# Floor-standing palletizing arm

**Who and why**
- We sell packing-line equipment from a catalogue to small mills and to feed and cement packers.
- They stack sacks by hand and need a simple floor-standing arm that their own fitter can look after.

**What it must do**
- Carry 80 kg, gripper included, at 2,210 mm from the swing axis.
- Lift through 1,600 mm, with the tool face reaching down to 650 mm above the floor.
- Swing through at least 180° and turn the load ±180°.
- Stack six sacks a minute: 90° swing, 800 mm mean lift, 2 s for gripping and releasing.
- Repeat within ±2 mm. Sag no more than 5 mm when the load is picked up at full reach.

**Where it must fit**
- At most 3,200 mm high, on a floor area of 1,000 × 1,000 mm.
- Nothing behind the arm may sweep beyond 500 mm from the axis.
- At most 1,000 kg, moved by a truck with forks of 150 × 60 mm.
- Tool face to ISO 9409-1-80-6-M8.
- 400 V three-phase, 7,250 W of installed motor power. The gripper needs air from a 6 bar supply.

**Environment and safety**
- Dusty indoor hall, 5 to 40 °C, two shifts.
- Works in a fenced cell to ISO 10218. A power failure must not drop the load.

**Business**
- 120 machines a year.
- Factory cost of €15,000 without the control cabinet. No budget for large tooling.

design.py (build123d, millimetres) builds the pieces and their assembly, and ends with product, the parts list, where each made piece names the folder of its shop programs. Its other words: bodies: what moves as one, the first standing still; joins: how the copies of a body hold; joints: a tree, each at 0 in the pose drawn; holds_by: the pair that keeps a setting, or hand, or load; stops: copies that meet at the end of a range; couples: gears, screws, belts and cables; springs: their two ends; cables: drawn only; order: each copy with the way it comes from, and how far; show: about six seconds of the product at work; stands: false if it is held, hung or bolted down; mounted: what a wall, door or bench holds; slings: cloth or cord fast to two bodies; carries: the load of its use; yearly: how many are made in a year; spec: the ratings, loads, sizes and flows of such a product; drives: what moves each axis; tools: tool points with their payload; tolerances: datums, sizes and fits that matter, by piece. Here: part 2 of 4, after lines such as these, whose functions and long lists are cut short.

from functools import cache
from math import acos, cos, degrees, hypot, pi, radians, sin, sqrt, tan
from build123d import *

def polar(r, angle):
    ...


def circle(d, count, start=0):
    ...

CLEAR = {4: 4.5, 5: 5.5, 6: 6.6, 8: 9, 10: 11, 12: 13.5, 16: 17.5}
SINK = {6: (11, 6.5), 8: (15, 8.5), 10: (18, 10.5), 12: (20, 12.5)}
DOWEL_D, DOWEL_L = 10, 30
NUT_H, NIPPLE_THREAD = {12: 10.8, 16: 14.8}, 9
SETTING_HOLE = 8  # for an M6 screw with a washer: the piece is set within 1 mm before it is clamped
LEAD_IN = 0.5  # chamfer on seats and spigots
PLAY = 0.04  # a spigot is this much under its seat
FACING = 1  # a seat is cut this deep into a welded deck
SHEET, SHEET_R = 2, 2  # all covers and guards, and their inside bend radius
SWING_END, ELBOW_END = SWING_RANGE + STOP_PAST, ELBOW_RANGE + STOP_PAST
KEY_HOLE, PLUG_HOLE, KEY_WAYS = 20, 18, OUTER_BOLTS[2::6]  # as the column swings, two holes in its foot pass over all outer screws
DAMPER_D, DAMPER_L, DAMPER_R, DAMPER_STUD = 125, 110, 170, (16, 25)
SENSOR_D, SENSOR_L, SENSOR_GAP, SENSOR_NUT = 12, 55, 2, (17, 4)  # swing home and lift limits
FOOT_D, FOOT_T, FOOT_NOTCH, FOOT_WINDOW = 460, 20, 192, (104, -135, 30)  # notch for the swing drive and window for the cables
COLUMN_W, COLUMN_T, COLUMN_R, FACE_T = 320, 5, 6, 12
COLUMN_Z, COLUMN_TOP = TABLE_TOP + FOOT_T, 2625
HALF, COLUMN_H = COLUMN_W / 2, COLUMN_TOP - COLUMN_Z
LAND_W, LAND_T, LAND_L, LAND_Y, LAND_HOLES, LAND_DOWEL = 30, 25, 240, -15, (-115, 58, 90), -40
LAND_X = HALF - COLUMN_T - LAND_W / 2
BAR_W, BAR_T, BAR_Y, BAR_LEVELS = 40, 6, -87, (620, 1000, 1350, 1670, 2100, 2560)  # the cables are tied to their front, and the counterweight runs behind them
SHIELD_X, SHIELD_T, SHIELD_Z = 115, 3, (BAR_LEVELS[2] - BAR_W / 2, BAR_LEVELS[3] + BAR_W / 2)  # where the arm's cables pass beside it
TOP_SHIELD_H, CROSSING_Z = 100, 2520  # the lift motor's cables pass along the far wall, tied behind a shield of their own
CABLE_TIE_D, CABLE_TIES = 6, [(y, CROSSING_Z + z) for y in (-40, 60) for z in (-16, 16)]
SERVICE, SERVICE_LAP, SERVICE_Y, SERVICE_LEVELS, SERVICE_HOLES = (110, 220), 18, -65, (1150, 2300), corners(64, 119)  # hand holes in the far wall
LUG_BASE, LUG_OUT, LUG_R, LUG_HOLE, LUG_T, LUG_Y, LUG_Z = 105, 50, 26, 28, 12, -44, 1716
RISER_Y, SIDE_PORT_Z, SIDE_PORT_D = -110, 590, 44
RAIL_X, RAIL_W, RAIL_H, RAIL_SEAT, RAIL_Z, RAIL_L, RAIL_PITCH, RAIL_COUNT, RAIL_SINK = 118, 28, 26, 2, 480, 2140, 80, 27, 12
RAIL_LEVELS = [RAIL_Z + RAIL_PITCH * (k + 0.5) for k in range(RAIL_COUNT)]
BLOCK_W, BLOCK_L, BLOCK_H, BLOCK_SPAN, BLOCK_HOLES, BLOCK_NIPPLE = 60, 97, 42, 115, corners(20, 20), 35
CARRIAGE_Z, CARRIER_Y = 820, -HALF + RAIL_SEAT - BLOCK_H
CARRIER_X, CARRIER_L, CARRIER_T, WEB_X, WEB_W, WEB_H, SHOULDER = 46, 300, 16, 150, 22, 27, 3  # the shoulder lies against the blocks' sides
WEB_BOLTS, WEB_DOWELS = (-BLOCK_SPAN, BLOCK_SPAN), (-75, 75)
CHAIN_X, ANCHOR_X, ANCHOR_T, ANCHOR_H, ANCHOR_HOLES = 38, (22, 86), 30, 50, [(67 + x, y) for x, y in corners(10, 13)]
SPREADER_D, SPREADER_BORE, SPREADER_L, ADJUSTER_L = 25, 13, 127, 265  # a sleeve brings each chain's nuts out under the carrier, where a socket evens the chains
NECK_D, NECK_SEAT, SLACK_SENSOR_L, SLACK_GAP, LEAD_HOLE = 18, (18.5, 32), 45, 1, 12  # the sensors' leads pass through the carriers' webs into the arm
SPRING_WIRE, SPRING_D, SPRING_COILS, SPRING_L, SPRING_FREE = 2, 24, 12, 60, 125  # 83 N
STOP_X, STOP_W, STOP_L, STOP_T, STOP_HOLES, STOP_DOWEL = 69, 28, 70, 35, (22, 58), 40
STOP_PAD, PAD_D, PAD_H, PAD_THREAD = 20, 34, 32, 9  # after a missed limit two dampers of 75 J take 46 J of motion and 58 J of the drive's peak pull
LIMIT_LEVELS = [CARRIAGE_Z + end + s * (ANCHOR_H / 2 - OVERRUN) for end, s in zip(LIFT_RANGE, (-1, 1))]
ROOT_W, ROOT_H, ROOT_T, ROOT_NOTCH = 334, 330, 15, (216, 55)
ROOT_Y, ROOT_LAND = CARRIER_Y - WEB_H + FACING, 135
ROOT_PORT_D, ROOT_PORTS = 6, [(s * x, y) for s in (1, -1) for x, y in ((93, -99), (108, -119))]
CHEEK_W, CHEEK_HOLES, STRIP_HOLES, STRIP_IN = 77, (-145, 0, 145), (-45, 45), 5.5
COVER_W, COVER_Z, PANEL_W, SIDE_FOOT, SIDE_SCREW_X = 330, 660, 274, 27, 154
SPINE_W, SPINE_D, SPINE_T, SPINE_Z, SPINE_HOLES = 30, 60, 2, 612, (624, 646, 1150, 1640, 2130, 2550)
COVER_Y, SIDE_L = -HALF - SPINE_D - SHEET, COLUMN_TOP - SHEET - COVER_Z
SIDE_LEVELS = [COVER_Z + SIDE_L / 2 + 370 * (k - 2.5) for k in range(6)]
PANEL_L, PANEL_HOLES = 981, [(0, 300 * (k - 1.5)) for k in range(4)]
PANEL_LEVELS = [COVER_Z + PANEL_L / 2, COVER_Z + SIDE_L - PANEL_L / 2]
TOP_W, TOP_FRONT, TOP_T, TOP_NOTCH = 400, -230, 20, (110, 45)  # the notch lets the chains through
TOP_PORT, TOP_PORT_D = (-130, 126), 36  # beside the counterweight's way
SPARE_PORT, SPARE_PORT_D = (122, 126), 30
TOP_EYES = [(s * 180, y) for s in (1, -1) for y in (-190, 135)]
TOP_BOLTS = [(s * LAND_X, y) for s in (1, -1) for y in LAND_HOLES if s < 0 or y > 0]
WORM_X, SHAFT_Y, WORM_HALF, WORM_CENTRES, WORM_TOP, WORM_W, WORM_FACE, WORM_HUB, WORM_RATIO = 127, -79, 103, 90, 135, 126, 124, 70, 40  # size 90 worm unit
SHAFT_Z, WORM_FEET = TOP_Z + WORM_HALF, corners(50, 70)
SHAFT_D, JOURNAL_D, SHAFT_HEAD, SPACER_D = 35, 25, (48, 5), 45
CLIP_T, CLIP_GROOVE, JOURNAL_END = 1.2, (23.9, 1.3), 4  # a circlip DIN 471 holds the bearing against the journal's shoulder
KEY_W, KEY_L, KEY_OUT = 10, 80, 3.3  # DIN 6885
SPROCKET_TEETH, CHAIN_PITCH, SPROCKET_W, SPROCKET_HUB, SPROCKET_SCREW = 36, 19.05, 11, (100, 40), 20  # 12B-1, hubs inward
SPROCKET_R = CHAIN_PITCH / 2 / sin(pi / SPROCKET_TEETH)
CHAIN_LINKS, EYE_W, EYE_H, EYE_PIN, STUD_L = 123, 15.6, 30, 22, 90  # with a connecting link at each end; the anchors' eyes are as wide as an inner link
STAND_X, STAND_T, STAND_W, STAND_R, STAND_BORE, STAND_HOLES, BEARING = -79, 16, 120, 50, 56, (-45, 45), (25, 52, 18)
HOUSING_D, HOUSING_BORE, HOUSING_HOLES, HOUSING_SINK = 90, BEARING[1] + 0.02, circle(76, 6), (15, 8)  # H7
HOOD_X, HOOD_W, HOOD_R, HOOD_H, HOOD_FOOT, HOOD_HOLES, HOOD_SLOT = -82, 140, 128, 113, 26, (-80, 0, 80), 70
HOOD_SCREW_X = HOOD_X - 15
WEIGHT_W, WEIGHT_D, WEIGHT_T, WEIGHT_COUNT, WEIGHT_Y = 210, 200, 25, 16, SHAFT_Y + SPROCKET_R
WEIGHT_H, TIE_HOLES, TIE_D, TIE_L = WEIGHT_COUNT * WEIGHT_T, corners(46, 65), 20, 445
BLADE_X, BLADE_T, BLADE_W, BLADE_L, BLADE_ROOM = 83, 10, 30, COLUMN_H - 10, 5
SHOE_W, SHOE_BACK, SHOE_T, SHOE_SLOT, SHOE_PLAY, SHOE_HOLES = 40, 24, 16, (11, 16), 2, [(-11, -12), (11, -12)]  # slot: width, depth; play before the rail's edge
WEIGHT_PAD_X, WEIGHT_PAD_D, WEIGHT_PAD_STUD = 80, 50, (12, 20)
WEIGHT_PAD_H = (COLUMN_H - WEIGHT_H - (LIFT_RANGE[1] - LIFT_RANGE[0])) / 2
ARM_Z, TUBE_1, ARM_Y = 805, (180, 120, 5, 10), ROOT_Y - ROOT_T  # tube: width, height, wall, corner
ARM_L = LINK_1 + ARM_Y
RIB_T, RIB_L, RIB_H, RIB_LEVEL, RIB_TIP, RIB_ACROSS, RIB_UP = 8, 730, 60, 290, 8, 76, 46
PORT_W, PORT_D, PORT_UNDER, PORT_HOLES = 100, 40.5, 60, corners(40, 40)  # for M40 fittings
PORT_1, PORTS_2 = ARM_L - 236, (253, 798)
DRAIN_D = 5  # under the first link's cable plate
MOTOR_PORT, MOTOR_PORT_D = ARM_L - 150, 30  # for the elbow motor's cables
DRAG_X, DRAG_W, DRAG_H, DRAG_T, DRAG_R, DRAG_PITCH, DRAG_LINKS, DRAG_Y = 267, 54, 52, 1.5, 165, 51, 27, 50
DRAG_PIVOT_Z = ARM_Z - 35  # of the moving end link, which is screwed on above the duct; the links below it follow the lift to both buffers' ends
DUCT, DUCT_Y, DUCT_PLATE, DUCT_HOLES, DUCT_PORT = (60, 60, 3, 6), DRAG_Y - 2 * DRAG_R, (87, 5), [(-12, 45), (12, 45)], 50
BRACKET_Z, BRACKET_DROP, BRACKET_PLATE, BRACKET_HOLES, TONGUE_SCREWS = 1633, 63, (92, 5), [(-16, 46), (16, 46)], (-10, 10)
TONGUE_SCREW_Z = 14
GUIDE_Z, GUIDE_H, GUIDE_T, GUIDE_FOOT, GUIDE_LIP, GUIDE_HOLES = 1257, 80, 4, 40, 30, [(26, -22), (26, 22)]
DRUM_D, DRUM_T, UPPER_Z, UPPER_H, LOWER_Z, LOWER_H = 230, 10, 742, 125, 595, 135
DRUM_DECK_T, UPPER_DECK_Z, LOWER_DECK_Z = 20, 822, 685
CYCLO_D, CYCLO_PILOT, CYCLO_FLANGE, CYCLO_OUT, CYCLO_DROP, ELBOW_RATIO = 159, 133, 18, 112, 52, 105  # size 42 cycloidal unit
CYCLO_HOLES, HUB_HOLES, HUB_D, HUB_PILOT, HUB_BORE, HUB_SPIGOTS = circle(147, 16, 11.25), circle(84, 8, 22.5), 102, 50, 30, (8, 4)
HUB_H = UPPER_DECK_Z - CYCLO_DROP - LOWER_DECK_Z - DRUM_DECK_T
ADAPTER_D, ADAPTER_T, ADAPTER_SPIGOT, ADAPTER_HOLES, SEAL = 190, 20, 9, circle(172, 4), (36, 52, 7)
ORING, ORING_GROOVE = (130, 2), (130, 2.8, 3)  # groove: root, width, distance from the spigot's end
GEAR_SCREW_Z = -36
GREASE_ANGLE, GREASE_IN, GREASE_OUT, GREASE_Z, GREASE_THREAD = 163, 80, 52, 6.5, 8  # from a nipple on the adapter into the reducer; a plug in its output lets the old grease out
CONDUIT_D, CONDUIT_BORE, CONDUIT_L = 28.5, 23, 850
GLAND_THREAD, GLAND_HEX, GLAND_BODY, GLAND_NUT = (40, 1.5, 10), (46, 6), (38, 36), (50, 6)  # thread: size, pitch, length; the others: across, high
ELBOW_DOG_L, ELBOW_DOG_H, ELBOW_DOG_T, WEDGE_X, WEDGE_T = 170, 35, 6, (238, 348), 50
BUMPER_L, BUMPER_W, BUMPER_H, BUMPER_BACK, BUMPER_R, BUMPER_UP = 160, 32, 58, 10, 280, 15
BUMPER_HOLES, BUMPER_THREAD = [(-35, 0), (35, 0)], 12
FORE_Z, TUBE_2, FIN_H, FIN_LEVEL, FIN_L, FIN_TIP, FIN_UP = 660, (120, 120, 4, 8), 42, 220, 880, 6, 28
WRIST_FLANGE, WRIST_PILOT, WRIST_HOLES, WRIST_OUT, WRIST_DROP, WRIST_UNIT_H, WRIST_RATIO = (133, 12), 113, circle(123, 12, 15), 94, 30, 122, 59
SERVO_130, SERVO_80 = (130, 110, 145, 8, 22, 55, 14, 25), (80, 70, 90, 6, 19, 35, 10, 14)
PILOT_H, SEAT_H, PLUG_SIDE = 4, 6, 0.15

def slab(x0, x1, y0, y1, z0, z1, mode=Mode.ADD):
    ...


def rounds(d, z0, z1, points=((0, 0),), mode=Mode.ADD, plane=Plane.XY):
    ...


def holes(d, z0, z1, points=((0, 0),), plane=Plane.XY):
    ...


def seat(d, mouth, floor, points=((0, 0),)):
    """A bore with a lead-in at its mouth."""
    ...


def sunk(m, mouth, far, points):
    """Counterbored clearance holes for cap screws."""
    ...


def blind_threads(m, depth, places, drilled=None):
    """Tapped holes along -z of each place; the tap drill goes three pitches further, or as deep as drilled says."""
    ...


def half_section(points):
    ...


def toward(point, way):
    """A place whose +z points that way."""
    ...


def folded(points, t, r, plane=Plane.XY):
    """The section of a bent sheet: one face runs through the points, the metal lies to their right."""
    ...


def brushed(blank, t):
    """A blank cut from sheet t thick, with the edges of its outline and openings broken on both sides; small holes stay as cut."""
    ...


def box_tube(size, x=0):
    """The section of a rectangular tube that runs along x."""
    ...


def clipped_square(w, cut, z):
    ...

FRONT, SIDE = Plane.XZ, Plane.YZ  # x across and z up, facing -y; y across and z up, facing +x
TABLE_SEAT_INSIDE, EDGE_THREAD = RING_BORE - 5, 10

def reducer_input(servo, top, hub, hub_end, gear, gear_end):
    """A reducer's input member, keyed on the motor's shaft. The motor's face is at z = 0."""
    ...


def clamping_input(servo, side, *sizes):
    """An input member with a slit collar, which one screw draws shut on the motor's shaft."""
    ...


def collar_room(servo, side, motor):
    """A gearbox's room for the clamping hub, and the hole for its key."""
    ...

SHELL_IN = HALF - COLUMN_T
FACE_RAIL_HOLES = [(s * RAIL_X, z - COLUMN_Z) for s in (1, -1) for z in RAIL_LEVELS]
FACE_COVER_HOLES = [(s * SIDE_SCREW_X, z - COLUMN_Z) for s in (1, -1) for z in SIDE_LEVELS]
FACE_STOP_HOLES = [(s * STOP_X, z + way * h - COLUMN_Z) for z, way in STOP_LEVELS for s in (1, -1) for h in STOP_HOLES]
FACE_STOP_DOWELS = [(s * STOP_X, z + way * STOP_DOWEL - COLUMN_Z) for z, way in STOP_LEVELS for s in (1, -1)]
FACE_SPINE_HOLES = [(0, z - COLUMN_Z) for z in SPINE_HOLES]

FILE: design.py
FACE_SENSOR_HOLES = [(-CHAIN_X, z - COLUMN_Z) for z in LIMIT_LEVELS]
RAIL_GROOVE = RAIL_W + 0.2


def column_face_blank():
    with BuildPart() as plate:
        slab(-HALF, HALF, 0, COLUMN_H, 0, FACE_T)
    return plate.part


def make_column_face():
    with BuildPart() as plate:
        add(brushed(column_face_blank(), FACE_T))
        for x in (RAIL_X, -RAIL_X):
            slab(x - RAIL_GROOVE / 2, x + RAIL_GROOVE / 2, 0, COLUMN_H, FACE_T - RAIL_SEAT, FACE_T, Mode.SUBTRACT)
        holes(8, 0, FACE_T, FACE_RAIL_HOLES + FACE_STOP_HOLES)
        holes(DOWEL_D, 0, FACE_T, FACE_STOP_DOWELS)
        holes(5, 0, FACE_T, FACE_COVER_HOLES)
        holes(6, 0, FACE_T, FACE_SPINE_HOLES)
        holes(SENSOR_D, 0, FACE_T, FACE_SENSOR_HOLES)
    return plate.part


def make_top_land():
    with BuildPart() as bar:
        slab(-LAND_W / 2, LAND_W / 2, LAND_Y - LAND_L / 2, LAND_Y + LAND_L / 2, 0, LAND_T)
        holes(10, 0, LAND_T, [(0, y) for y in LAND_HOLES])
        holes(DOWEL_D, 0, LAND_T, [(0, LAND_DOWEL)])
    return bar.part


def make_cable_bar():
    with BuildPart() as bar:
        Box(COLUMN_W - 2 * COLUMN_T, BAR_T, BAR_W)
    return bar.part


def make_cable_shield():
    with BuildPart() as shield:
        slab(BAR_Y + BAR_T / 2, SHELL_IN, 0, SHIELD_Z[1] - SHIELD_Z[0], 0, SHIELD_T)
    return shield.part


TOP_SHIELD_Z = COLUMN_TOP - LAND_T - 5 - TOP_SHIELD_H


def make_top_shield():
    with BuildPart() as shield:
        slab(BAR_Y + BAR_T / 2, SHELL_IN, 0, TOP_SHIELD_H, 0, SHIELD_T)
        holes(CABLE_TIE_D, 0, SHIELD_T, [(y, z - TOP_SHIELD_Z) for y, z in CABLE_TIES])
    return shield.part


def make_service_cover():
    with BuildPart() as cover:
        with BuildSketch():
            RectangleRounded(SERVICE[0] + 2 * SERVICE_LAP, SERVICE[1] + 2 * SERVICE_LAP, 8)
        extrude(amount=SHEET)
        holes(CLEAR[5], 0, SHEET, SERVICE_HOLES)
    return cover.part


def make_lifting_lug():
    with BuildPart() as lug:
        with BuildSketch() as outline:
            reach = LUG_OUT + 2 * LUG_R
            Polygon((0, -LUG_BASE / 2), (reach + 10, -8), (0, LUG_BASE / 2), align=None)
            fillet(outline.vertices().sort_by(Axis.X)[-1], LUG_R)
            with Locations((LUG_OUT - 6, -5)):
                Circle(LUG_HOLE / 2, mode=Mode.SUBTRACT)
        extrude(amount=LUG_T)
    return lug.part


def rail_section(play):
    w = RAIL_W / 2 + play
    side = [(w, 0), (w, 7), (w - 3, 10), (w - 3, 15), (w, 18), (w, RAIL_H - 3), (w - 3, RAIL_H + play)]
    return Face(Wire.make_polygon([(x, 0, z) for x, z in side + [(-x, z) for x, z in side[::-1]]]))


def make_rail():
    points = [(0, z - RAIL_Z) for z in RAIL_LEVELS]
    with BuildPart() as rail:
        extrude(rail_section(0), RAIL_L, dir=(0, 1, 0))
        holes(CLEAR[8], 0, RAIL_H, points)
        holes(14, RAIL_H - RAIL_SINK, RAIL_H, points)
    return rail.part


def make_rail_block():
    with BuildPart() as block:
        slab(-BLOCK_W / 2, BLOCK_W / 2, -35, 35, 6, BLOCK_H)
        slab(1 - BLOCK_W / 2, BLOCK_W / 2 - 1, -BLOCK_L / 2, BLOCK_L / 2, 6, BLOCK_H - 1)  # end caps with wipers
        extrude(rail_section(0.05), BLOCK_L, both=True, mode=Mode.SUBTRACT)
        holes(8, BLOCK_H - 11, BLOCK_H, BLOCK_HOLES)
        holes(6, -BLOCK_L / 2, NIPPLE_THREAD - BLOCK_L / 2, [(0, BLOCK_NIPPLE)], FRONT)
    return block.part


def make_stop_block():
    with BuildPart() as block:
        slab(-STOP_W / 2, STOP_W / 2, 0, STOP_L, 0, STOP_T)
        sunk(8, STOP_T, 0, [(0, y) for y in STOP_HOLES])
        seat(DOWEL_D, STOP_T, 0, [(0, STOP_DOWEL)])
        blind_threads(6, PAD_THREAD, [toward((0, 0, STOP_PAD), (0, -1, 0))])
    return block.part


def damper(d, h, stud, stud_l):
    """A hollow elastomer profile damper, which folds to a little over half its height."""
    with BuildPart() as pad:
        revolve(half_section([(0, 0), (0.42 * d, 0), (d / 2, h / 4), (0.43 * d, h / 2), (d / 2, 0.75 * h), (0.42 * d, h), (d / 4, h), (d / 4, h / 5), (0, h / 5)]), Axis.Z)
        rounds(stud, -stud_l, 0)
    return pad.part


def make_lift_buffer():
    return damper(PAD_D, PAD_H, 6, 7)


def make_swing_buffer():
    return damper(DAMPER_D, DAMPER_L, *DAMPER_STUD)


def make_weight_buffer():
    return damper(WEIGHT_PAD_D, WEIGHT_PAD_H, *WEIGHT_PAD_STUD)


def make_grease_nipple():
    with BuildPart() as nipple:
        revolve(half_section([(0, -5.5), (3, -5.5), (3, 3), (2.2, 4), (2.2, 6), (3.2, 7.5), (3.2, 8.5), (2, 10.5), (0, 10.5)]), Axis.Z)
        extrude(hexagon(7, 0), 3)
    return nipple.part


def sensor_barrel(length):
    with BuildPart() as sensor:
        rounds(SENSOR_D, -length, 0)
        chamfer(sensor.edges().filter_by(GeomType.CIRCLE), 0.6)
    return sensor.part


def make_sensor():
    return sensor_barrel(SENSOR_L)


def make_slack_sensor():
    return sensor_barrel(SLACK_SENSOR_L)


def make_sensor_nut():
    with BuildPart() as nut:
        extrude(hexagon(SENSOR_NUT[0], 0), SENSOR_NUT[1])
        holes(SENSOR_D, 0, SENSOR_NUT[1])
    return nut.part


def grommet(hole, wall, bore):
    r, lip = hole / 2, hole / 2 + 4
    with BuildPart() as ring:
        revolve(half_section([(bore / 2, -2), (r + 0.6, -2), (r + 0.6, 0), (r, 0), (r, wall), (lip, wall), (lip - 1, wall + 2.5), (bore / 2, wall + 2.5)]), Axis.Z)
    return ring.part


def make_port_grommet():
    return grommet(PORT_D, SHEET, PORT_D - 7)


def make_side_grommet():
    return grommet(SIDE_PORT_D, COLUMN_T, SIDE_PORT_D - 7)


def make_link_grommet():
    return grommet(MOTOR_PORT_D, TUBE_1[2], MOTOR_PORT_D - 6)


def make_lead_grommet():
    return grommet(LEAD_HOLE, TUBE_1[2], LEAD_HOLE - 4)


def make_duct_grommet():
    return grommet(LEAD_HOLE, DUCT[2], LEAD_HOLE - 4)


def make_top_grommet():
    return grommet(TOP_PORT_D, TOP_T, TOP_PORT_D - 7)


def make_blind_grommet():
    return grommet(SPARE_PORT_D, TOP_T, 0)


def make_key_hole_plug():
    return grommet(PLUG_HOLE, FOOT_T, 0)


# ---------------------------------------------------------------- front cover

def cover_panel_blank():
    with BuildPart() as panel:
        slab(-PANEL_W / 2, PANEL_W / 2, -PANEL_L / 2, PANEL_L / 2, 0, SHEET)
        holes(CLEAR[4], 0, SHEET, PANEL_HOLES)
    return panel.part


def make_cover_panel():
    return brushed(cover_panel_blank(), SHEET)


SPINE, SPINE_L, SPINE_ACCESS = (SPINE_W, SPINE_D, SPINE_T, 4), COLUMN_TOP - 8 - SPINE_Z, 13
SPINE_THREADS = [(z + y - SPINE_Z, 0) for z in PANEL_LEVELS for _, y in PANEL_HOLES]


def make_cover_spine():
    points = [(z - SPINE_Z, 0) for z in SPINE_HOLES]
    with BuildPart() as tube:
        extrude(box_tube(SPINE), SPINE_L, dir=(1, 0, 0))
        holes(CLEAR[6], -SPINE_D / 2, 0, points)
        holes(SPINE_ACCESS, 0, SPINE_D / 2, points)
        holes(4, 0, SPINE_D / 2, SPINE_THREADS)
    return tube.part


def cover_side_blank():
    x = COVER_W / 2 - SHEET
    with BuildPart() as strip:
        extrude(folded([(COVER_W / 2 - SIDE_FOOT, SHEET), (x, SHEET), (x, -HALF - COVER_Y)], SHEET, SHEET_R, FRONT), SIDE_L / 2, both=True)
        holes(CLEAR[5], 0, SHEET, [(SIDE_SCREW_X, z - COVER_Z - SIDE_L / 2) for z in SIDE_LEVELS])
    return strip.part


def make_cover_side():
    return brushed(cover_side_blank(), SHEET)


# ---------------------------------------------------------------- lift head

TOP_WORM_HOLES = [(WORM_X + x, SHAFT_Y + y) for x, y in WORM_FEET]
TOP_STAND_HOLES = [(STAND_X + STAND_T / 2, SHAFT_Y + y) for y in STAND_HOLES]
TOP_HOOD_HOLES = [(HOOD_SCREW_X, SHAFT_Y + y) for y in HOOD_HOLES]
TOP_DOWELS = [(s * LAND_X, LAND_DOWEL) for s in (1, -1)]


def top_plate_blank():
    with BuildPart() as plate:
        with BuildSketch():
            with Locations((0, (HALF + TOP_FRONT) / 2)):
                RectangleRounded(TOP_W, HALF - TOP_FRONT, 5)
            with Locations((0, TOP_NOTCH[1])):
                RectangleRounded(TOP_NOTCH[0], TOP_W, 10, align=(Align.CENTER, Align.MAX), mode=Mode.SUBTRACT)
        extrude(amount=TOP_T)
        holes(TOP_PORT_D, 0, TOP_T, [TOP_PORT])
        holes(SPARE_PORT_D, 0, TOP_T, [SPARE_PORT])
    return plate.part


def make_top_plate():
    with BuildPart() as plate:
        add(brushed(top_plate_blank(), TOP_T))
        sunk(10, TOP_T, 0, TOP_BOLTS)
        seat(SINK[10][0], TOP_T, TOP_T - SINK[10][1], TOP_BOLTS)
        sunk(10, 0, TOP_T, TOP_WORM_HOLES)
        seat(SINK[10][0], 0, SINK[10][1], TOP_WORM_HOLES)
        sunk(8, 0, TOP_T, TOP_STAND_HOLES)
        holes(6, 0, TOP_T, TOP_HOOD_HOLES)
        for mouth in (0, TOP_T):  # for eye bolts
            seat(12, mouth, TOP_T / 2, TOP_EYES)
        seat(DOWEL_D, 0, TOP_T, TOP_DOWELS)
    return plate.part


WORM_MOTOR_FACE = Plane(origin=(0, WORM_FACE, WORM_CENTRES), x_dir=(-1, 0, 0), z_dir=(0, 1, 0))
STAR_BORE, WORM_THREAD = 104, 11


def make_worm_gearbox():
    """Size 90 worm unit about its output axis (x); the worm lies above it along y."""
    w, h, top, cut = WORM_W / 2, WORM_HALF, WORM_TOP, Mode.SUBTRACT
    with BuildPart() as case:
        slab(-w, w, -h, h, -h, top)
        fillet(case.edges().filter_by(Axis.X), 4)
        for s in (1, -1):
            slab(s * (w - 14), s * w, 10 - h, h - 10, 12 - h, top - 12, cut)  # sunk sides
            slab(-36, 36, s * (h - 10), s * h, -h, 44, cut)  # sunk ends
            slab(-w, w, s * (h - 3), s * h, -50, 88, cut)  # between the pads
            with BuildSketch(SIDE.offset(s * (w - 14))):  # ribs round the wheel's housing
                with PolarLocations(110, 8):
                    Rectangle(60, 5)
                with Locations((0, (top - h) / 2)):
                    Rectangle(2 * h - 16, top + h - 16, mode=Mode.INTERSECT)
            extrude(amount=s * 7)
        slab(-w, w, -48, 48, top - 3, top, cut)
        slab(-36, 36, 8 - h, h - 8, top - 7, top, cut)
        for x in (-24, -12, 12, 24):  # cooling ribs
            slab(x - 2, x + 2, 8 - h, h - 8, top - 7, top - 2)
        rounds(20, top - 7, top + 6)  # breather
        rounds(172, 6 - w, w - 6, plane=SIDE)
        rounds(STAR_BORE - 0.1, -w - 2, w + 2, plane=SIDE)
        rounds(84, -h, h, [(0, WORM_CENTRES)], plane=FRONT)
        holes(64, h - 4, h, [(0, WORM_CENTRES)], FRONT)  # worm bearing cap
        with BuildSketch(FRONT.offset(h - 10)):  # boss of the rating plate, and the oil plug
            SlotOverall(58, 24)
            with Locations((0, 32)):
                RegularPolygon(8, 6)
        extrude(amount=8)
        rounds(88, h - WORM_FACE, -14, plane=WORM_MOTOR_FACE)
        extrude(WORM_MOTOR_FACE * clipped_square(SERVO_130[0], 6.5, -14), 14, dir=(0, 1, 0))
        holes(SERVO_130[1], -SEAT_H, 0, plane=WORM_MOTOR_FACE)
        holes(8, -14, 0, circle(SERVO_130[2], 4, 45), WORM_MOTOR_FACE)
        with BuildSketch(WORM_MOTOR_FACE.offset(-14)):  # sunk slots behind the motor's screws
            with PolarLocations(66, 4, 45):
                SlotOverall(30, 12)
        extrude(amount=14 - WORM_THREAD, mode=cut)
        holes(13, h - 16, h, [(s * 50, z) for s in (1, -1) for z in (-72, 110)], FRONT)
        holes(13, top - 10, top, WORM_FEET)
        holes(10, -h, 20 - h, WORM_FEET)
        holes(35, -214, 0, plane=WORM_MOTOR_FACE)
        collar_room(SERVO_130, 1, WORM_MOTOR_FACE.location)
        holes(50.1, -w - 2, w + 2, plane=SIDE)
        holes(148, -20, 20, plane=SIDE)
    return case.part


def make_worm_gearbox_cover():
    """The star-shaped output face, with a tapped hole in each of its eight ears."""
    with BuildPart() as cover:
        with BuildSketch(SIDE.offset(WORM_W / 2 - 6)) as star:
            Circle(62)
            with PolarLocations(0, 8):
                Polygon((56, -17), (80, -5), (80, 5), (56, 17), align=None)
            fillet(star.vertices().filter_by(lambda v: hypot(v.X, v.Y) > 79), 4)
            Circle(STAR_BORE / 2, mode=Mode.SUBTRACT)
            with PolarLocations(66, 8):
                Circle(5, mode=Mode.SUBTRACT)
        extrude(amount=10)
    return cover.part


def make_worm_wheel():
    with BuildPart() as wheel:
        rounds(50, -WORM_HUB, WORM_HUB, plane=SIDE)
        rounds(145, -19, 19, plane=SIDE)
        holes(SHAFT_D, -WORM_HUB, WORM_HUB, plane=SIDE)
        slab(-WORM_HUB, WORM_HUB, -KEY_W / 2, KEY_W / 2, 0, SHAFT_D / 2 + KEY_OUT, Mode.SUBTRACT)
    return wheel.part


def make_worm():
    return clamping_input(SERVO_130, 1, 34, -200, 30, -213)


# The sprocket shaft runs along z from its journal's end; the keyways face +x.
SHAFT_START = STAND_X + STAND_T - JOURNAL_END
JOURNAL_L, SHAFT_NECK, SHAFT_L = JOURNAL_END + BEARING[2], WORM_X + WORM_HUB - SHAFT_START, WORM_X + WORM_HUB + SHAFT_HEAD[1] - SHAFT_START
JOURNAL_R, SHAFT_R, HEAD_R, KEY_DEPTH, KEY_H = (JOURNAL_D + 0.01) / 2, (SHAFT_D - 0.02) / 2, SHAFT_HEAD[0] / 2, 5, 8
SHAFT_PROFILE = [(JOURNAL_R - 1, 0), (JOURNAL_R, 1), (JOURNAL_R, JOURNAL_L), (SHAFT_R - 1, JOURNAL_L), (SHAFT_R, JOURNAL_L + 1), (SHAFT_R, SHAFT_NECK), (HEAD_R, SHAFT_NECK), (HEAD_R, SHAFT_L - 1), (HEAD_R - 1, SHAFT_L)]
KEYWAYS = [(x - SHAFT_START, KEY_L) for x in (0, WORM_X)]


def make_sprocket_shaft():
    with BuildPart() as shaft:
        revolve(half_section([(0, 0), *SHAFT_PROFILE, (0, SHAFT_L)]), Axis.Z)
        with BuildSketch(Plane.XY.offset(JOURNAL_END)):
            Circle(SHAFT_R)
            Circle(CLIP_GROOVE[0] / 2, mode=Mode.SUBTRACT)
        extrude(amount=-CLIP_GROOVE[1], mode=Mode.SUBTRACT)
        with BuildSketch(SIDE.offset(SHAFT_D / 2 - KEY_DEPTH)):
            for z, length in KEYWAYS:
                with Locations((0, z)):
                    SlotOverall(length, KEY_W, rotation=90)
        extrude(amount=KEY_H, mode=Mode.SUBTRACT)
    return shaft.part


def make_circlip():
    with BuildPart() as clip:
        rounds(JOURNAL_D + 4, -CLIP_T, 0)
        slab(0, JOURNAL_D / 2 + 4, -5, 5, -CLIP_T, 0)
        holes(CLIP_GROOVE[0], -CLIP_T, 0)
        slab(0, JOURNAL_D, -1, 1, -CLIP_T, 0, Mode.SUBTRACT)
        holes(2, -CLIP_T, 0, [(JOURNAL_D / 2 + 2, y) for y in (-3, 3)])
    return clip.part


def make_shaft_key():
    with BuildPart() as key:
        with BuildSketch(SIDE):
            SlotOverall(KEY_L - 0.2, KEY_W - 0.02, rotation=90)
        extrude(amount=KEY_H)
    return key.part


def make_sprocket():
    """Along z from the middle of the teeth; keyway and set screw on +x."""
    hub_end, seat_r = SPROCKET_HUB[1] - SPROCKET_W / 2, 6.1
    with BuildPart() as wheel:
        with BuildSketch(Plane.XY.offset(-SPROCKET_W / 2)):
            Circle(SPROCKET_R + 5)
            with PolarLocations(SPROCKET_R, SPROCKET_TEETH):
                Circle(seat_r, mode=Mode.SUBTRACT)
                Polygon((-2.5, -5.4), (6, -9), (6, 9), (-2.5, 5.4), align=None, mode=Mode.SUBTRACT)
        extrude(amount=SPROCKET_W)
        rounds(SPROCKET_HUB[0], 0, hub_end)
        holes(SHAFT_D, -SPROCKET_W, hub_end)
        slab(0, SHAFT_D / 2 + KEY_OUT, -KEY_W / 2, KEY_W / 2, -SPROCKET_W, hub_end, Mode.SUBTRACT)
        holes(8, 0, SPROCKET_HUB[0] / 2, [(0, SPROCKET_SCREW)], SIDE)
    return wheel.part


SPACER_X, SPACER_BORE = CHAIN_X + SPROCKET_W / 2, SHAFT_D + 0.2
SPACER_L = WORM_X - WORM_HUB - SPACER_X


def make_shaft_spacer():
    with BuildPart() as spacer:
        rounds(SPACER_D, 0, SPACER_L)
        seat(SPACER_BORE, SPACER_L, 0)
    return spacer.part


def bearing_stand_outline(foot):
    with BuildSketch() as outline:
        with BuildLine():
            Polyline((STAND_R, 0), (STAND_W / 2, 25 - WORM_HALF), (STAND_W / 2, -foot), (-STAND_W / 2, -foot), (-STAND_W / 2, 25 - WORM_HALF), (-STAND_R, 0))
            ThreePointArc((-STAND_R, 0), (0, STAND_R), (STAND_R, 0))
        make_face()
    return outline.sketch


STAND_THREADS, STAND_THREAD = [((x, -WORM_HALF, STAND_T / 2), (0, -1, 0)) for x in STAND_HOLES], 16


def bearing_stand_blank(foot_stock=0):
    with BuildPart() as stand:
        extrude(bearing_stand_outline(WORM_HALF + foot_stock), STAND_T, dir=(0, 0, 1))
        holes(STAND_BORE, 0, STAND_T)
    return stand.part

def make_bearing_stand():
    with BuildPart() as stand:
        add(bearing_stand_blank())
        holes(SETTING_HOLE, 0, STAND_T, HOUSING_HOLES)
        holes(HOUSING_SINK[0], 0, HOUSING_SINK[1], HOUSING_HOLES)
        blind_threads(8, STAND_THREAD, [toward(*h) for h in STAND_THREADS])
    return stand.part


def make_bearing_housing():
    with BuildPart() as housing:
        rounds(HOUSING_D, 0, BEARING[2])
        chamfer(housing.edges().filter_by(GeomType.CIRCLE), LEAD_IN)
        seat(HOUSING_BORE, BEARING[2], 0)
        holes(6, 0, BEARING[2], HOUSING_HOLES)
    return housing.part


def make_bearing_outer():
    """Its raceway is a sphere."""
    with BuildPart() as ring:
        rounds(BEARING[1], 0, BEARING[2])
        chamfer(ring.edges().filter_by(GeomType.CIRCLE), 0.6)
        with Locations((0, 0, BEARING[2] / 2)):
            Sphere(23, mode=Mode.SUBTRACT)
    return ring.part


def make_bearing_inner():
    with BuildPart() as ring:
        rounds(BEARING[1], 0, BEARING[2])
        with Locations((0, 0, BEARING[2] / 2)):
            Sphere(22.95, mode=Mode.INTERSECT)
        holes(BEARING[0], 0, BEARING[2])
    return ring.part


def arch(r):
    """The outline of the sprocket guard, standing on y = 0."""
    with BuildSketch() as outline:
        with BuildLine():
            Polyline((-r, HOOD_H), (-r, 0), (r, 0), (r, HOOD_H))
            ThreePointArc((r, HOOD_H), (0, HOOD_H + r), (-r, HOOD_H))
        make_face()
    return outline.sketch


def make_guard_band():
    with BuildPart() as band:
        extrude(arch(HOOD_R), HOOD_W, dir=(0, 0, 1))
        extrude(arch(HOOD_R - SHEET), HOOD_W, dir=(0, 0, 1), mode=Mode.SUBTRACT)
    return band.part


def make_guard_outer_side():
    foot = HOOD_HOLES[-1] + 20
    with BuildPart() as side:
        extrude(arch(HOOD_R - SHEET), SHEET, dir=(0, 0, 1))
        slab(-foot - 3, foot + 3, 0, 7, 0, SHEET, Mode.SUBTRACT)
        extrude(folded([(7, 0), (SHEET, 0), (SHEET, -HOOD_FOOT)], SHEET, SHEET_R, SIDE), foot, both=True)
        holes(CLEAR[6], -SHEET, 0, [(y, HOOD_SCREW_X - HOOD_X) for y in HOOD_HOLES], FRONT)
    return side.part


def make_guard_inner_side():
    with BuildPart() as side:
        extrude(arch(HOOD_R - SHEET), SHEET, dir=(0, 0, 1))
        holes(HOOD_SLOT, 0, SHEET, [(0, WORM_HALF)])
        slab(-HOOD_SLOT / 2, HOOD_SLOT / 2, 0, WORM_HALF, 0, SHEET, Mode.SUBTRACT)
    return side.part


# ---------------------------------------------------------------- counterweight

WEIGHT_PADS, WEIGHT_ANCHORS = [(s * WEIGHT_PAD_X, 0) for s in (1, -1)], [(s * CHAIN_X, 0) for s in (1, -1)]
# The free edges of the front and the back rail, about the weight's middle; +y points along the rail to its welded edge
BLADE_EDGES = [Pos(BLADE_X, BAR_Y + BAR_T / 2 + BLADE_W - WEIGHT_Y) * Rot(0, 0, 180), Pos(-BLADE_X, SHELL_IN - BLADE_W - WEIGHT_Y)]
SHOE_SEATS = [edge * Pos(0, -SHOE_PLAY) for edge in BLADE_EDGES]
SHOE_THREADS = [tuple((place * Pos(x, y)).position)[:2] for place in SHOE_SEATS for x, y in SHOE_HOLES]


def weight_blank():
    with BuildPart() as plate:
        with BuildSketch():
            RectangleRounded(WEIGHT_W, WEIGHT_D, 10)
            with Locations(*[edge * Pos(0, -BLADE_ROOM) for edge in BLADE_EDGES]):
                RectangleRounded(BLADE_T + 2 * BLADE_ROOM, BLADE_W, 4, align=(Align.CENTER, Align.MIN), mode=Mode.SUBTRACT)
        extrude(amount=WEIGHT_T)
        holes(TIE_D, 0, WEIGHT_T, TIE_HOLES)
    return plate.part


def make_weight_plate():
    with BuildPart() as plate:
        add(weight_blank())
        holes(TIE_D, 0, WEIGHT_T, WEIGHT_ANCHORS)
    return plate.part


def make_weight_end_plate():
    with BuildPart() as plate:
        add(weight_blank())
        holes(12, 0, WEIGHT_T, WEIGHT_ANCHORS + WEIGHT_PADS)
        holes(6, 0, WEIGHT_T, SHOE_THREADS)
    return plate.part


def make_weight_shoe():
    """About the floor of its slot."""
    w, depth = SHOE_SLOT
    with BuildPart() as shoe:
        slab(-SHOE_W / 2, SHOE_W / 2, -SHOE_BACK, depth, 0, SHOE_T)
        slab(-w / 2, w / 2, 0, depth, 0, SHOE_T, Mode.SUBTRACT)
        holes(SETTING_HOLE, 0, SHOE_T, SHOE_HOLES)
    return shoe.part


def make_weight_rail():
    with BuildPart() as rail:
        slab(-BLADE_T / 2, BLADE_T / 2, 0, BLADE_W, 0, BLADE_L)
    return rail.part


def anchor_bolt(length):
    """Chain anchor for 12B-1: M12 shank below z = 0, and above it the eye with the chain's connecting link."""
    w = EYE_W / 2
    with BuildPart() as bolt:
        slab(-w, w, -8, 8, 0, EYE_H)
        fillet(bolt.edges().filter_by(Axis.X).group_by(Axis.Z)[-1], 7)
        for s in (1, -1):
            with BuildSketch(SIDE.offset(s * w)):
                with Locations((0, EYE_PIN + CHAIN_PITCH / 2)):
                    SlotCenterToCenter(CHAIN_PITCH, 15, rotation=90)
            extrude(amount=s * 1.8)
        rounds(5.7, -w - 3.5, w + 3.5, [(0, EYE_PIN), (0, EYE_PIN + CHAIN_PITCH)], plane=SIDE)
        rounds(12, -length, 0)
    return bolt.part


def make_anchor_bolt():
    return anchor_bolt(STUD_L)


def make_adjusting_anchor():
    return anchor_bolt(ADJUSTER_L)


NECK_Z, NECK_TOP = SPREADER_L - SPRING_L, SPREADER_L + NECK_SEAT[1]
NECK_PROFILE = [(NECK_D / 2 - LEAD_IN, NECK_TOP), (NECK_D / 2, NECK_TOP - LEAD_IN), (NECK_D / 2, NECK_Z), (SPREADER_D / 2, NECK_Z)]


def make_anchor_sleeve():
    """The carriage rests on the end of its neck, the spring on its shoulder."""
    with BuildPart() as sleeve:
        revolve(half_section([(SPREADER_BORE / 2, 0), (SPREADER_BORE / 2, NECK_TOP), *NECK_PROFILE, (SPREADER_D / 2, 0)]), Axis.Z)
    return sleeve.part


def make_anchor_spring():
    return drum(SPRING_D, SPRING_WIRE, SPRING_L)


# ---------------------------------------------------------------- carriage and first link

CARRIER_BLOCK_HOLES = [(RAIL_X + x, s * BLOCK_SPAN + y) for s in (1, -1) for x, y in BLOCK_HOLES]
CARRIER_BOLTS, CARRIER_DOWELS = [(WEB_X, y) for y in WEB_BOLTS], [(WEB_X, y) for y in WEB_DOWELS]
WEB_IN, WEB_OUT, SHOULDER_X = WEB_X - WEB_W / 2, WEB_X + WEB_W / 2, RAIL_X + BLOCK_W / 2


def make_carrier():
    with BuildPart() as carrier:
        slab(CARRIER_X, WEB_OUT, -CARRIER_L / 2, CARRIER_L / 2, 0, CARRIER_T)
        slab(WEB_IN, WEB_OUT, -CARRIER_L / 2, CARRIER_L / 2, 0, WEB_H)
        slab(SHOULDER_X, WEB_OUT, -CARRIER_L / 2, CARRIER_L / 2, -SHOULDER, 0)
        sunk(8, CARRIER_T, 0, CARRIER_BLOCK_HOLES + ANCHOR_HOLES)
        holes(SINK[8][0], CARRIER_T, WEB_H, CARRIER_BLOCK_HOLES)
        holes(12, -SHOULDER, WEB_H, CARRIER_BOLTS)
        holes(LEAD_HOLE, -SHOULDER, WEB_H, [(WEB_X, 0)])
        seat(DOWEL_D, WEB_H, -SHOULDER, CARRIER_DOWELS)
    return carrier.part


CHAIN_Y = SHAFT_Y - SPROCKET_R
ANCHOR_BORE_Z = CARRIER_Y - CHAIN_Y


def make_chain_anchor():
    """The sleeve's neck comes in from -y, the sensor from +x."""
    chain = toward((CHAIN_X, -ANCHOR_H / 2, ANCHOR_BORE_Z), (0, 1, 0))
    with BuildPart() as block:
        slab(*ANCHOR_X, -ANCHOR_H / 2, ANCHOR_H / 2, -ANCHOR_T, 0)
        holes(8, -ANCHOR_T, 0, ANCHOR_HOLES)
        holes(SPREADER_BORE, 0, ANCHOR_H, plane=Plane(chain))
        holes(NECK_SEAT[0], 0, NECK_SEAT[1], plane=Plane(chain))
        with Locations(chain):
            Cone(NECK_SEAT[0] / 2 + LEAD_IN, NECK_SEAT[0] / 2, LEAD_IN, align=(Align.CENTER, Align.CENTER, Align.MIN), mode=Mode.SUBTRACT)
        holes(SENSOR_D, CHAIN_X, ANCHOR_X[1], [(0, ANCHOR_BORE_Z)], SIDE)
    return block.part


def make_left_chain_anchor():
    with BuildPart() as block:
        add(make_chain_anchor())
        mirror(about=FRONT, mode=Mode.REPLACE)
    return block.part


ROOT_LEADS = [(s * WEB_X, 0) for s in (1, -1)]
ROOT_BOLTS = [(s * WEB_X, y) for s in (1, -1) for y in WEB_BOLTS]
ROOT_DOWELS = CARRIER_DOWELS  # both in the right carrier; the left one finds its own place in the screws' play
NOTCH_Y = ROOT_H / 2 - ROOT_NOTCH[1]
ROOT_SIDE_HOLES = [((s * ROOT_W / 2, y, ROOT_T / 2), (s, 0, 0)) for s in (1, -1) for y in CHEEK_HOLES]
ROOT_TOP_HOLES = [((x, NOTCH_Y, ROOT_T - STRIP_IN), (0, 1, 0)) for x in STRIP_HOLES]


def root_flange_blank():
    with BuildPart() as plate:
        slab(-ROOT_W / 2, ROOT_W / 2, -ROOT_H / 2, ROOT_H / 2, 0, ROOT_T)
        slab(-ROOT_NOTCH[0] / 2, ROOT_NOTCH[0] / 2, NOTCH_Y, ROOT_H, 0, ROOT_T, Mode.SUBTRACT)
    return plate.part


def make_root_flange():
    with BuildPart() as plate:
        add(brushed(root_flange_blank(), ROOT_T))
        for s in (1, -1):
            slab(s * ROOT_LAND, s * ROOT_W, -ROOT_H, ROOT_H, 0, FACING, Mode.SUBTRACT)
        holes(ROOT_PORT_D, 0, ROOT_T, ROOT_PORTS)
        holes(CLEAR[12], 0, ROOT_T, ROOT_BOLTS)
        holes(LEAD_HOLE, 0, ROOT_T, ROOT_LEADS)
        holes(DOWEL_D, 0, ROOT_T, ROOT_DOWELS)
        blind_threads(5, EDGE_THREAD, [toward(*h) for h in ROOT_SIDE_HOLES])
        blind_threads(4, EDGE_THREAD - 2, [toward(*h) for h in ROOT_TOP_HOLES])
    return plate.part


def make_carriage_strip():
    with BuildPart() as strip:
        extrude(folded([(-ROOT_T, SHEET), (-SHEET, SHEET), (-SHEET, ROOT_NOTCH[1])], SHEET, SHEET_R, SIDE), ROOT_NOTCH[0] / 2 - 1, both=True)
        holes(CLEAR[4], 0, SHEET, [(x, STRIP_IN - ROOT_T) for x in STRIP_HOLES])
    return strip.part


def carriage_cheek_blank():
    with BuildPart() as cheek:
        with BuildSketch():
            RectangleRounded(CHEEK_W, ROOT_H, 3, align=(Align.MIN, Align.CENTER))
        extrude(amount=SHEET)
        holes(CLEAR[5], 0, SHEET, [(ROOT_T / 2, y) for y in CHEEK_HOLES])
    return cheek.part


def make_carriage_cheek():
    return brushed(carriage_cheek_blank(), SHEET)


def cope(drum, tube):
    """How far from a drum's axis a tube's side walls meet the drum."""
    return sqrt((drum / 2) ** 2 - (tube[0] / 2 - tube[2]) ** 2)


TUBE_1_L, TUBE_1_PORT = ARM_L - cope(DRUM_D, TUBE_1), (ARM_Y - DUCT_Y, 0)
TUBE_1_PLATE_HOLES = [(PORT_1 + x, y) for x, y in PORT_HOLES]
LEAD_Y, LEAD_UP = DUCT_Y + 13, CARRIAGE_Z - ARM_Z  # the slack sensors' leads lie along the duct's back wall
TUBE_1_LEAD, DUCT_LEAD = (ARM_Y - LEAD_Y, LEAD_UP), (WEB_X - TUBE_1[0] / 2, LEAD_UP)


def make_first_link_tube():
    w, h = TUBE_1[0] / 2, TUBE_1[1] / 2
    with BuildPart() as tube:
        extrude(box_tube(TUBE_1), TUBE_1_L, dir=(1, 0, 0))
        holes(DRUM_D, -h, h, [(ARM_L, 0)])
        holes(PORT_UNDER, 0, h, [(PORT_1, 0)])
        holes(4, 0, h, TUBE_1_PLATE_HOLES)
        holes(DRAIN_D, -h, 0, TUBE_1_PLATE_HOLES)
        holes(MOTOR_PORT_D, 0, h, [(MOTOR_PORT, 0)])
        holes(DUCT_PORT, -w, 0, [TUBE_1_PORT], FRONT)
        holes(LEAD_HOLE, 0, w, [TUBE_1_LEAD], FRONT)
    return tube.part


def first_link_rib_blank():
    with BuildPart() as rib:
        with BuildSketch():
            Polygon((0, 0), (RIB_L, 0), (RIB_L, RIB_TIP), (RIB_LEVEL, RIB_H), (0, RIB_H), align=None)
        extrude(amount=RIB_T / 2, both=True)
    return rib.part


def make_first_link_rib():
    return brushed(first_link_rib_blank(), RIB_T)


def make_cable_plate():
    with BuildPart() as plate:
        with BuildSketch():
            RectangleRounded(PORT_W, PORT_W, 3)
        extrude(amount=SHEET)
        holes(PORT_D, 0, SHEET)
        holes(CLEAR[4], 0, SHEET, PORT_HOLES)
    return plate.part


def make_conduit_fitting():
    with BuildPart() as fitting:
        rounds(GLAND_BODY[0], 0, GLAND_BODY[1])
        chamfer(fitting.edges().sort_by(Axis.Z)[-1], 2)
        extrude(hexagon(GLAND_HEX[0], 0), GLAND_HEX[1])
        rounds(GLAND_THREAD[0], -GLAND_THREAD[2], 0)
        holes(CONDUIT_BORE, -GLAND_THREAD[2], GLAND_HEX[1])
        holes(CONDUIT_D + 0.5, GLAND_HEX[1], GLAND_BODY[1])
    return fitting.part


def make_conduit_nut():
    with BuildPart() as nut:
        extrude(hexagon(GLAND_NUT[0], 0), GLAND_NUT[1])
        holes(GLAND_THREAD[0], 0, GLAND_NUT[1])
    return nut.part


# ---------------------------------------------------------------- drag chain and its fittings

DUCT_L = DRAG_X - DRAG_W / 2 - DUCT_PLATE[1] - TUBE_1[0] / 2
BRACKET_L = DRAG_X - HALF - BRACKET_PLATE[1]
BRACKET_BOTTOM = BRACKET_Z - BRACKET_DROP
DRAG_CENTRE_Z = (BRACKET_BOTTOM + DRAG_PIVOT_Z + pi * DRAG_R - DRAG_LINKS * DRAG_PITCH) / 2


def make_chain_duct():
    with BuildPart() as tube:
        extrude(box_tube(DUCT), DUCT_L, dir=(1, 0, 0))
        holes(LEAD_HOLE, -DUCT[0], 0, [DUCT_LEAD], FRONT)
    return tube.part


def make_duct_flange():
    with BuildPart() as plate:
        with BuildSketch():
            with Locations((0, -DUCT[1] / 2)):
                RectangleRounded(DUCT[0], DUCT_PLATE[0], 4, align=(Align.CENTER, Align.MIN))
            RectangleRounded(DUCT[0] - 16, DUCT[1] - 10, 4, mode=Mode.SUBTRACT)
        extrude(amount=DUCT_PLATE[1])
        holes(5, 0, DUCT_PLATE[1], DUCT_HOLES)
    return plate.part


def mitred_tube(length):
    """Runs along x from -length to a mitre through the origin; the long side is +y."""
    with BuildPart() as tube:
        extrude(box_tube(DUCT, -length), length + DUCT[0], dir=(1, 0, 0))
        split(bisect_by=Plane(origin=(0, 0, 0), z_dir=(-1, 1, 0)))
    return tube.part


def make_bracket_arm():
    return mitred_tube(BRACKET_L)


def make_bracket_leg():
    with BuildPart() as tube:
        add(mitred_tube(BRACKET_DROP))
        holes(CLEAR[5], -DUCT[0], 0, [(TONGUE_SCREW_Z - BRACKET_DROP, z) for z in TONGUE_SCREWS], FRONT)
    return tube.part


def make_bracket_plate():
    with BuildPart() as plate:
        with BuildSketch():
            with Locations((0, -DUCT[1] / 2 - 4)):
                RectangleRounded(DUCT[0] + 8, BRACKET_PLATE[0], 6, align=(Align.CENTER, Align.MIN))
            RectangleRounded(DUCT[0] - 10, DUCT[1] - 6, 4, mode=Mode.SUBTRACT)
        extrude(amount=BRACKET_PLATE[1])
        holes(CLEAR[5], 0, BRACKET_PLATE[1], BRACKET_HOLES)
    return plate.part


def make_chain_guide():
    out = DRAG_X + DRAG_W / 2 + 2 - HALF
    with BuildPart() as guide:
        extrude(folded([(out, -GUIDE_LIP), (out, 0), (0, 0), (0, GUIDE_FOOT)], GUIDE_T, GUIDE_T), GUIDE_H / 2, both=True)
        holes(CLEAR[5], 0, GUIDE_T, GUIDE_HOLES, SIDE)
    return guide.part


def along_drag_chain(s):
    """The place that lies s along the chain from the moving end's pivot, about the middle of the bight."""
    s -= DRAG_PIVOT_Z - DRAG_CENTRE_Z
    bent = min(max(s, 0), pi * DRAG_R)
    return Rot(0, 0, 180 + degrees(bent / DRAG_R)) * Pos(DRAG_R, s - bent)


def make_drag_chain():
    """About the middle of its bight."""
    w, h, t, r = DRAG_W / 2, DRAG_H / 2, DRAG_T, DRAG_R
    fixed, moving = BRACKET_BOTTOM - DRAG_CENTRE_Z, ARM_Z - DUCT[1] / 2 + DUCT_PLATE[0] - DRAG_CENTRE_Z
    links = [along_drag_chain((k + 0.5) * DRAG_PITCH) for k in range(DRAG_LINKS)]
    pivots = [along_drag_chain(k * DRAG_PITCH) for k in range(DRAG_LINKS)]
    with BuildPart() as chain:
        for x in (-w, w - t):  # side plates
            with BuildSketch(SIDE.offset(x)):
                Circle(r + h)
                Circle(r - h, mode=Mode.SUBTRACT)
                Rectangle(4 * r, 2 * r, align=(Align.CENTER, Align.MIN), mode=Mode.SUBTRACT)
                with Locations((r, 0)):
                    Rectangle(DRAG_H, fixed, align=(Align.CENTER, Align.MIN))
                    Rectangle(DRAG_H - 12, fixed + 2 * TONGUE_SCREW_Z, align=(Align.CENTER, Align.MIN))
                with Locations((-r, 0)):
                    Rectangle(DRAG_H, moving, align=(Align.CENTER, Align.MIN))
            extrude(amount=t)
        with BuildSketch(SIDE):  # cross bars, inside and outside
            with Locations(*links, Pos(-r, moving - 16), Pos(-r, moving - 60)):
                with Locations((h - 1.5 * t, 0), (1.5 * t - h, 0)):
                    Rectangle(t, 28)
        extrude(amount=w - t, both=True)
        with BuildSketch(SIDE.offset(w - 0.3)):  # seams and pivots of the links
            with Locations(*pivots):
                Circle(8)
                Circle(7, mode=Mode.SUBTRACT)
                with Locations((0, 13)):
                    Rectangle(DRAG_H - 6, 1)
        extrude(amount=0.3, mode=Mode.SUBTRACT)
        slab(w - 7, w, r - 18, r + 18, fixed + 7, fixed + 21)  # threaded pad of the fixed end
        holes(5, w - 7, w, [(r + y, fixed + TONGUE_SCREW_Z) for y in TONGUE_SCREWS], SIDE)
        level = ARM_Z - DRAG_CENTRE_Z
        slab(-w, t - w, -r - 20, 20 - r, level - 26, level + 26, Mode.SUBTRACT)  # the cables' way into the duct
        holes(CLEAR[5], -w, t - w, [(y - r, level + z) for y, z in DUCT_HOLES], SIDE)
        holes(12, w - t, w, [(y - r, level + z) for y, z in DUCT_HOLES], SIDE)
    return chain.part


# ---------------------------------------------------------------- elbow

def drum(d, wall, height):
    with BuildPart() as tube:
        rounds(d, 0, height)
        holes(d - 2 * wall, 0, height)
    return tube.part


def make_upper_drum():
    return drum(DRUM_D, DRUM_T, UPPER_H)


def make_lower_drum():
    return drum(DRUM_D, DRUM_T, LOWER_H)


DRUM_BORE, CYCLO_SEAT, HUB_SEAT, WRIST_SEAT = DRUM_D - 2 * DRUM_T, CYCLO_D + 2, HUB_D + 2, WRIST_FLANGE[0] + 1


def make_upper_deck():
    with BuildPart() as deck:
        rounds(DRUM_BORE, 0, DRUM_DECK_T)
        holes(CYCLO_SEAT, 0, FACING)
        seat(CYCLO_PILOT, FACING, DRUM_DECK_T)
        seat(CYCLO_PILOT, DRUM_DECK_T, FACING)
        holes(6, 0, DRUM_DECK_T, CYCLO_HOLES + ADAPTER_HOLES)
    return deck.part


def make_lower_deck():
    with BuildPart() as deck:
        rounds(DRUM_BORE, 0, DRUM_DECK_T)
        holes(HUB_SEAT, DRUM_DECK_T - FACING, DRUM_DECK_T)
        seat(HUB_PILOT, DRUM_DECK_T - FACING, 0)
        holes(CLEAR[10], 0, DRUM_DECK_T, HUB_HOLES)
    return deck.part


def make_elbow_dog():
    """It stands on the second link's upper rib, against the tube's side."""
    with BuildPart() as dog:
        slab(-ELBOW_DOG_L / 2, ELBOW_DOG_L / 2, -ELBOW_DOG_T / 2, ELBOW_DOG_T / 2, 0, ELBOW_DOG_H)
    return dog.part


# The buffers' seats on the wedge, with x from the elbow along the first link
WEDGE_ANGLE, BUMPER_OFF = 180 - ELBOW_END, TUBE_2[0] / 2 + ELBOW_DOG_T + BUMPER_H
BUMPER_SEATS = [Rot(0, 0, s * WEDGE_ANGLE) * Plane(origin=(BUMPER_R, -s * BUMPER_OFF, BUMPER_UP), x_dir=(1, 0, 0), z_dir=(0, s, 0)).location for s in (1, -1)]
WEDGE_THREADS = [face * Pos(x, y) for face in BUMPER_SEATS for x, y in BUMPER_HOLES]
WEDGE_SIDE = [(x, x * tan(radians(WEDGE_ANGLE)) - BUMPER_OFF / cos(radians(WEDGE_ANGLE))) for x in WEDGE_X]


def make_elbow_stop():
    with BuildPart() as wedge:
        with BuildSketch():
            Polygon(*[(x, -y) for x, y in WEDGE_SIDE], *WEDGE_SIDE[::-1], align=None)
        extrude(amount=WEDGE_T)
        blind_threads(8, BUMPER_THREAD, WEDGE_THREADS)
    return wedge.part


def make_elbow_buffer():
    with BuildPart() as block:
        slab(-BUMPER_L / 2, BUMPER_L / 2, -BUMPER_W / 2, BUMPER_W / 2, 0, BUMPER_H)
        fillet(block.edges().filter_by(Axis.Y).group_by(Axis.Z)[-1], 5)
        holes(CLEAR[8], 0, BUMPER_H, BUMPER_HOLES)
        holes(SINK[8][0], BUMPER_BACK, BUMPER_H, BUMPER_HOLES)
    return block.part


def o_ring_groove(z):
    root, top = ORING_GROOVE[0] / 2, z + ORING_GROOVE[1]
    revolve(half_section([(root, z), (root + 3, z), (root + 3, top), (root, top)]), Axis.Z, mode=Mode.SUBTRACT)


def make_elbow_reducer():
    with BuildPart() as case:
        rounds(CYCLO_D, -CYCLO_FLANGE, 0)
        rounds(CYCLO_PILOT - PLAY, 6 - CYCLO_DROP, 9)
        chamfer(case.edges().sort_by(Axis.Z)[-1], 1)
        holes(CYCLO_OUT + 0.1, -CYCLO_DROP, 9)
        o_ring_groove(ORING_GROOVE[2])
        holes(CLEAR[6], -CYCLO_FLANGE, 0, CYCLO_HOLES)
    return case.part


DRAIN_Z, INPUT_ROOM = HUB_SPIGOTS[1] + 1 - CYCLO_DROP, -34


def make_elbow_reducer_output():
    with BuildPart() as carrier:
        rounds(CYCLO_OUT, -CYCLO_DROP, 8)
        holes(SEAL[0] + 1, INPUT_ROOM, 8)
        seat(HUB_PILOT, -CYCLO_DROP, DRAIN_Z)
        holes(10, DRAIN_Z, INPUT_ROOM)
        holes(10, -CYCLO_DROP, 20 - CYCLO_DROP, HUB_HOLES)
    return carrier.part


def make_elbow_input_gear():
    with BuildPart() as gear:
        add(reducer_input(SERVO_130, -8, SEAL[0], -60, 20, -72))
        holes(5, 0, SEAL[0] / 2, [(0, GEAR_SCREW_Z)], SIDE)
    return gear.part


SPIGOT_R = (CYCLO_PILOT - 3 * PLAY) / 2
ADAPTER_OUTSIDE = [(SPIGOT_R - 0.6, -ADAPTER_SPIGOT), (SPIGOT_R, 1.5 - ADAPTER_SPIGOT), (SPIGOT_R, 0), (ADAPTER_D / 2, 0), (ADAPTER_D / 2, ADAPTER_T - 1), (ADAPTER_D / 2 - 1, ADAPTER_T)]
SEAL_Z, GROOVE_Z, ADAPTER_BORE = ADAPTER_T - SEAT_H - 4 - SEAL[2], ORING_GROOVE[2] - ADAPTER_SPIGOT, 44
ADAPTER_MOTOR_HOLES = circle(SERVO_130[2], 4, 45)
GREASE_INLET, GREASE_OUTLET, OUTLET_D = polar(GREASE_IN, GREASE_ANGLE), polar(GREASE_OUT, GREASE_ANGLE), 4
GREASE_WAY, GREASE_WAY_L = toward((*polar(ADAPTER_D / 2, GREASE_ANGLE), GREASE_Z), (*polar(1, GREASE_ANGLE), 0)), ADAPTER_D / 2 - GREASE_OUT + 4


def make_elbow_adapter():
    with BuildPart() as adapter:
        revolve(half_section([(0, -ADAPTER_SPIGOT), *ADAPTER_OUTSIDE, (0, ADAPTER_T)]), Axis.Z)
        seat(SERVO_130[1], ADAPTER_T, ADAPTER_T - SEAT_H)
        seat(SEAL[1], ADAPTER_T - SEAT_H, SEAL_Z)
        holes(ADAPTER_BORE, -ADAPTER_SPIGOT, SEAL_Z)
        o_ring_groove(GROOVE_Z)
        sunk(6, ADAPTER_T, 0, ADAPTER_HOLES)
        holes(8, 0, ADAPTER_T, ADAPTER_MOTOR_HOLES)
        blind_threads(6, GREASE_THREAD, [GREASE_WAY], GREASE_WAY_L)
        blind_threads(6, NIPPLE_THREAD, [Pos(*GREASE_INLET, ADAPTER_T)])
        holes(OUTLET_D, -ADAPTER_SPIGOT, GREASE_Z, [GREASE_OUTLET])
    return adapter.part


def make_shaft_seal():
    r, out = SEAL[0] / 2 - 0.3, SEAL[1] / 2 + 0.12  # lip and rim as they are before fitting
    with BuildPart() as seal:
        revolve(half_section([(out, 0), (out, SEAL[2]), (r + 1, SEAL[2]), (r, 1.5), (r + 2.5, 1), (r + 2.5, 5), (out - 1.5, 5), (out - 1.5, 0)]), Axis.Z)
    return seal.part


def make_o_ring():
    with BuildPart() as ring:
        Torus((ORING[0] + ORING[1]) / 2, ORING[1] / 2)
    return ring.part


HUB_R, PILOT_R = HUB_D / 2, (HUB_PILOT - PLAY) / 2
HUB_PROFILE = [(PILOT_R - 1, -HUB_SPIGOTS[0]), (PILOT_R, 1 - HUB_SPIGOTS[0]), (PILOT_R, 0), (HUB_R - 1, 0), (HUB_R, 1), (HUB_R, HUB_H - 1), (HUB_R - 1, HUB_H), (PILOT_R, HUB_H), (PILOT_R, HUB_H + HUB_SPIGOTS[1] - 1), (PILOT_R - 1, HUB_H + HUB_SPIGOTS[1])]


def make_elbow_hub():
    with BuildPart() as hub:
        revolve(half_section([(HUB_BORE / 2, HUB_PROFILE[0][1]), *HUB_PROFILE, (HUB_BORE / 2, HUB_PROFILE[-1][1])]), Axis.Z)
        holes(CLEAR[10], 0, HUB_H, HUB_HOLES)
    return hub.part


def make_dust_seal():
    """Its bead grips the lower drum's bore; its thin slanted lip is drawn as it is before the upper drum folds it down by 1."""
    r, tip = DRUM_BORE / 2, UPPER_Z - LOWER_Z - LOWER_H + 1
    bead = [(r - 2, -10), (r - 0.5, -10), (r + 0.4, -8), (r + 0.4, -3), (r, -2), (r, 0), (r + 8, 0), (r + 8, 5), (r + 1, 5)]
    lip = [(r + 1, 6), (r + 8.5, tip - 1.2), (r + 7.8, tip), (r - 2, 6.2)]
    with BuildPart() as seal:
        revolve(half_section(bead + lip), Axis.Z)
    return seal.part


def make_drum_cap():
    r = DRUM_BORE / 2
    with BuildPart() as cap:
        revolve(half_section([(0, -2), (r + 8, -2), (r + 8, 0), (r, 0), (r, 5), (r + 0.9, 7), (r + 0.9, 10), (r - 1, 15), (r - 2.5, 15), (r - 2.5, 0), (0, 0)]), Axis.Z)
    return cap.part
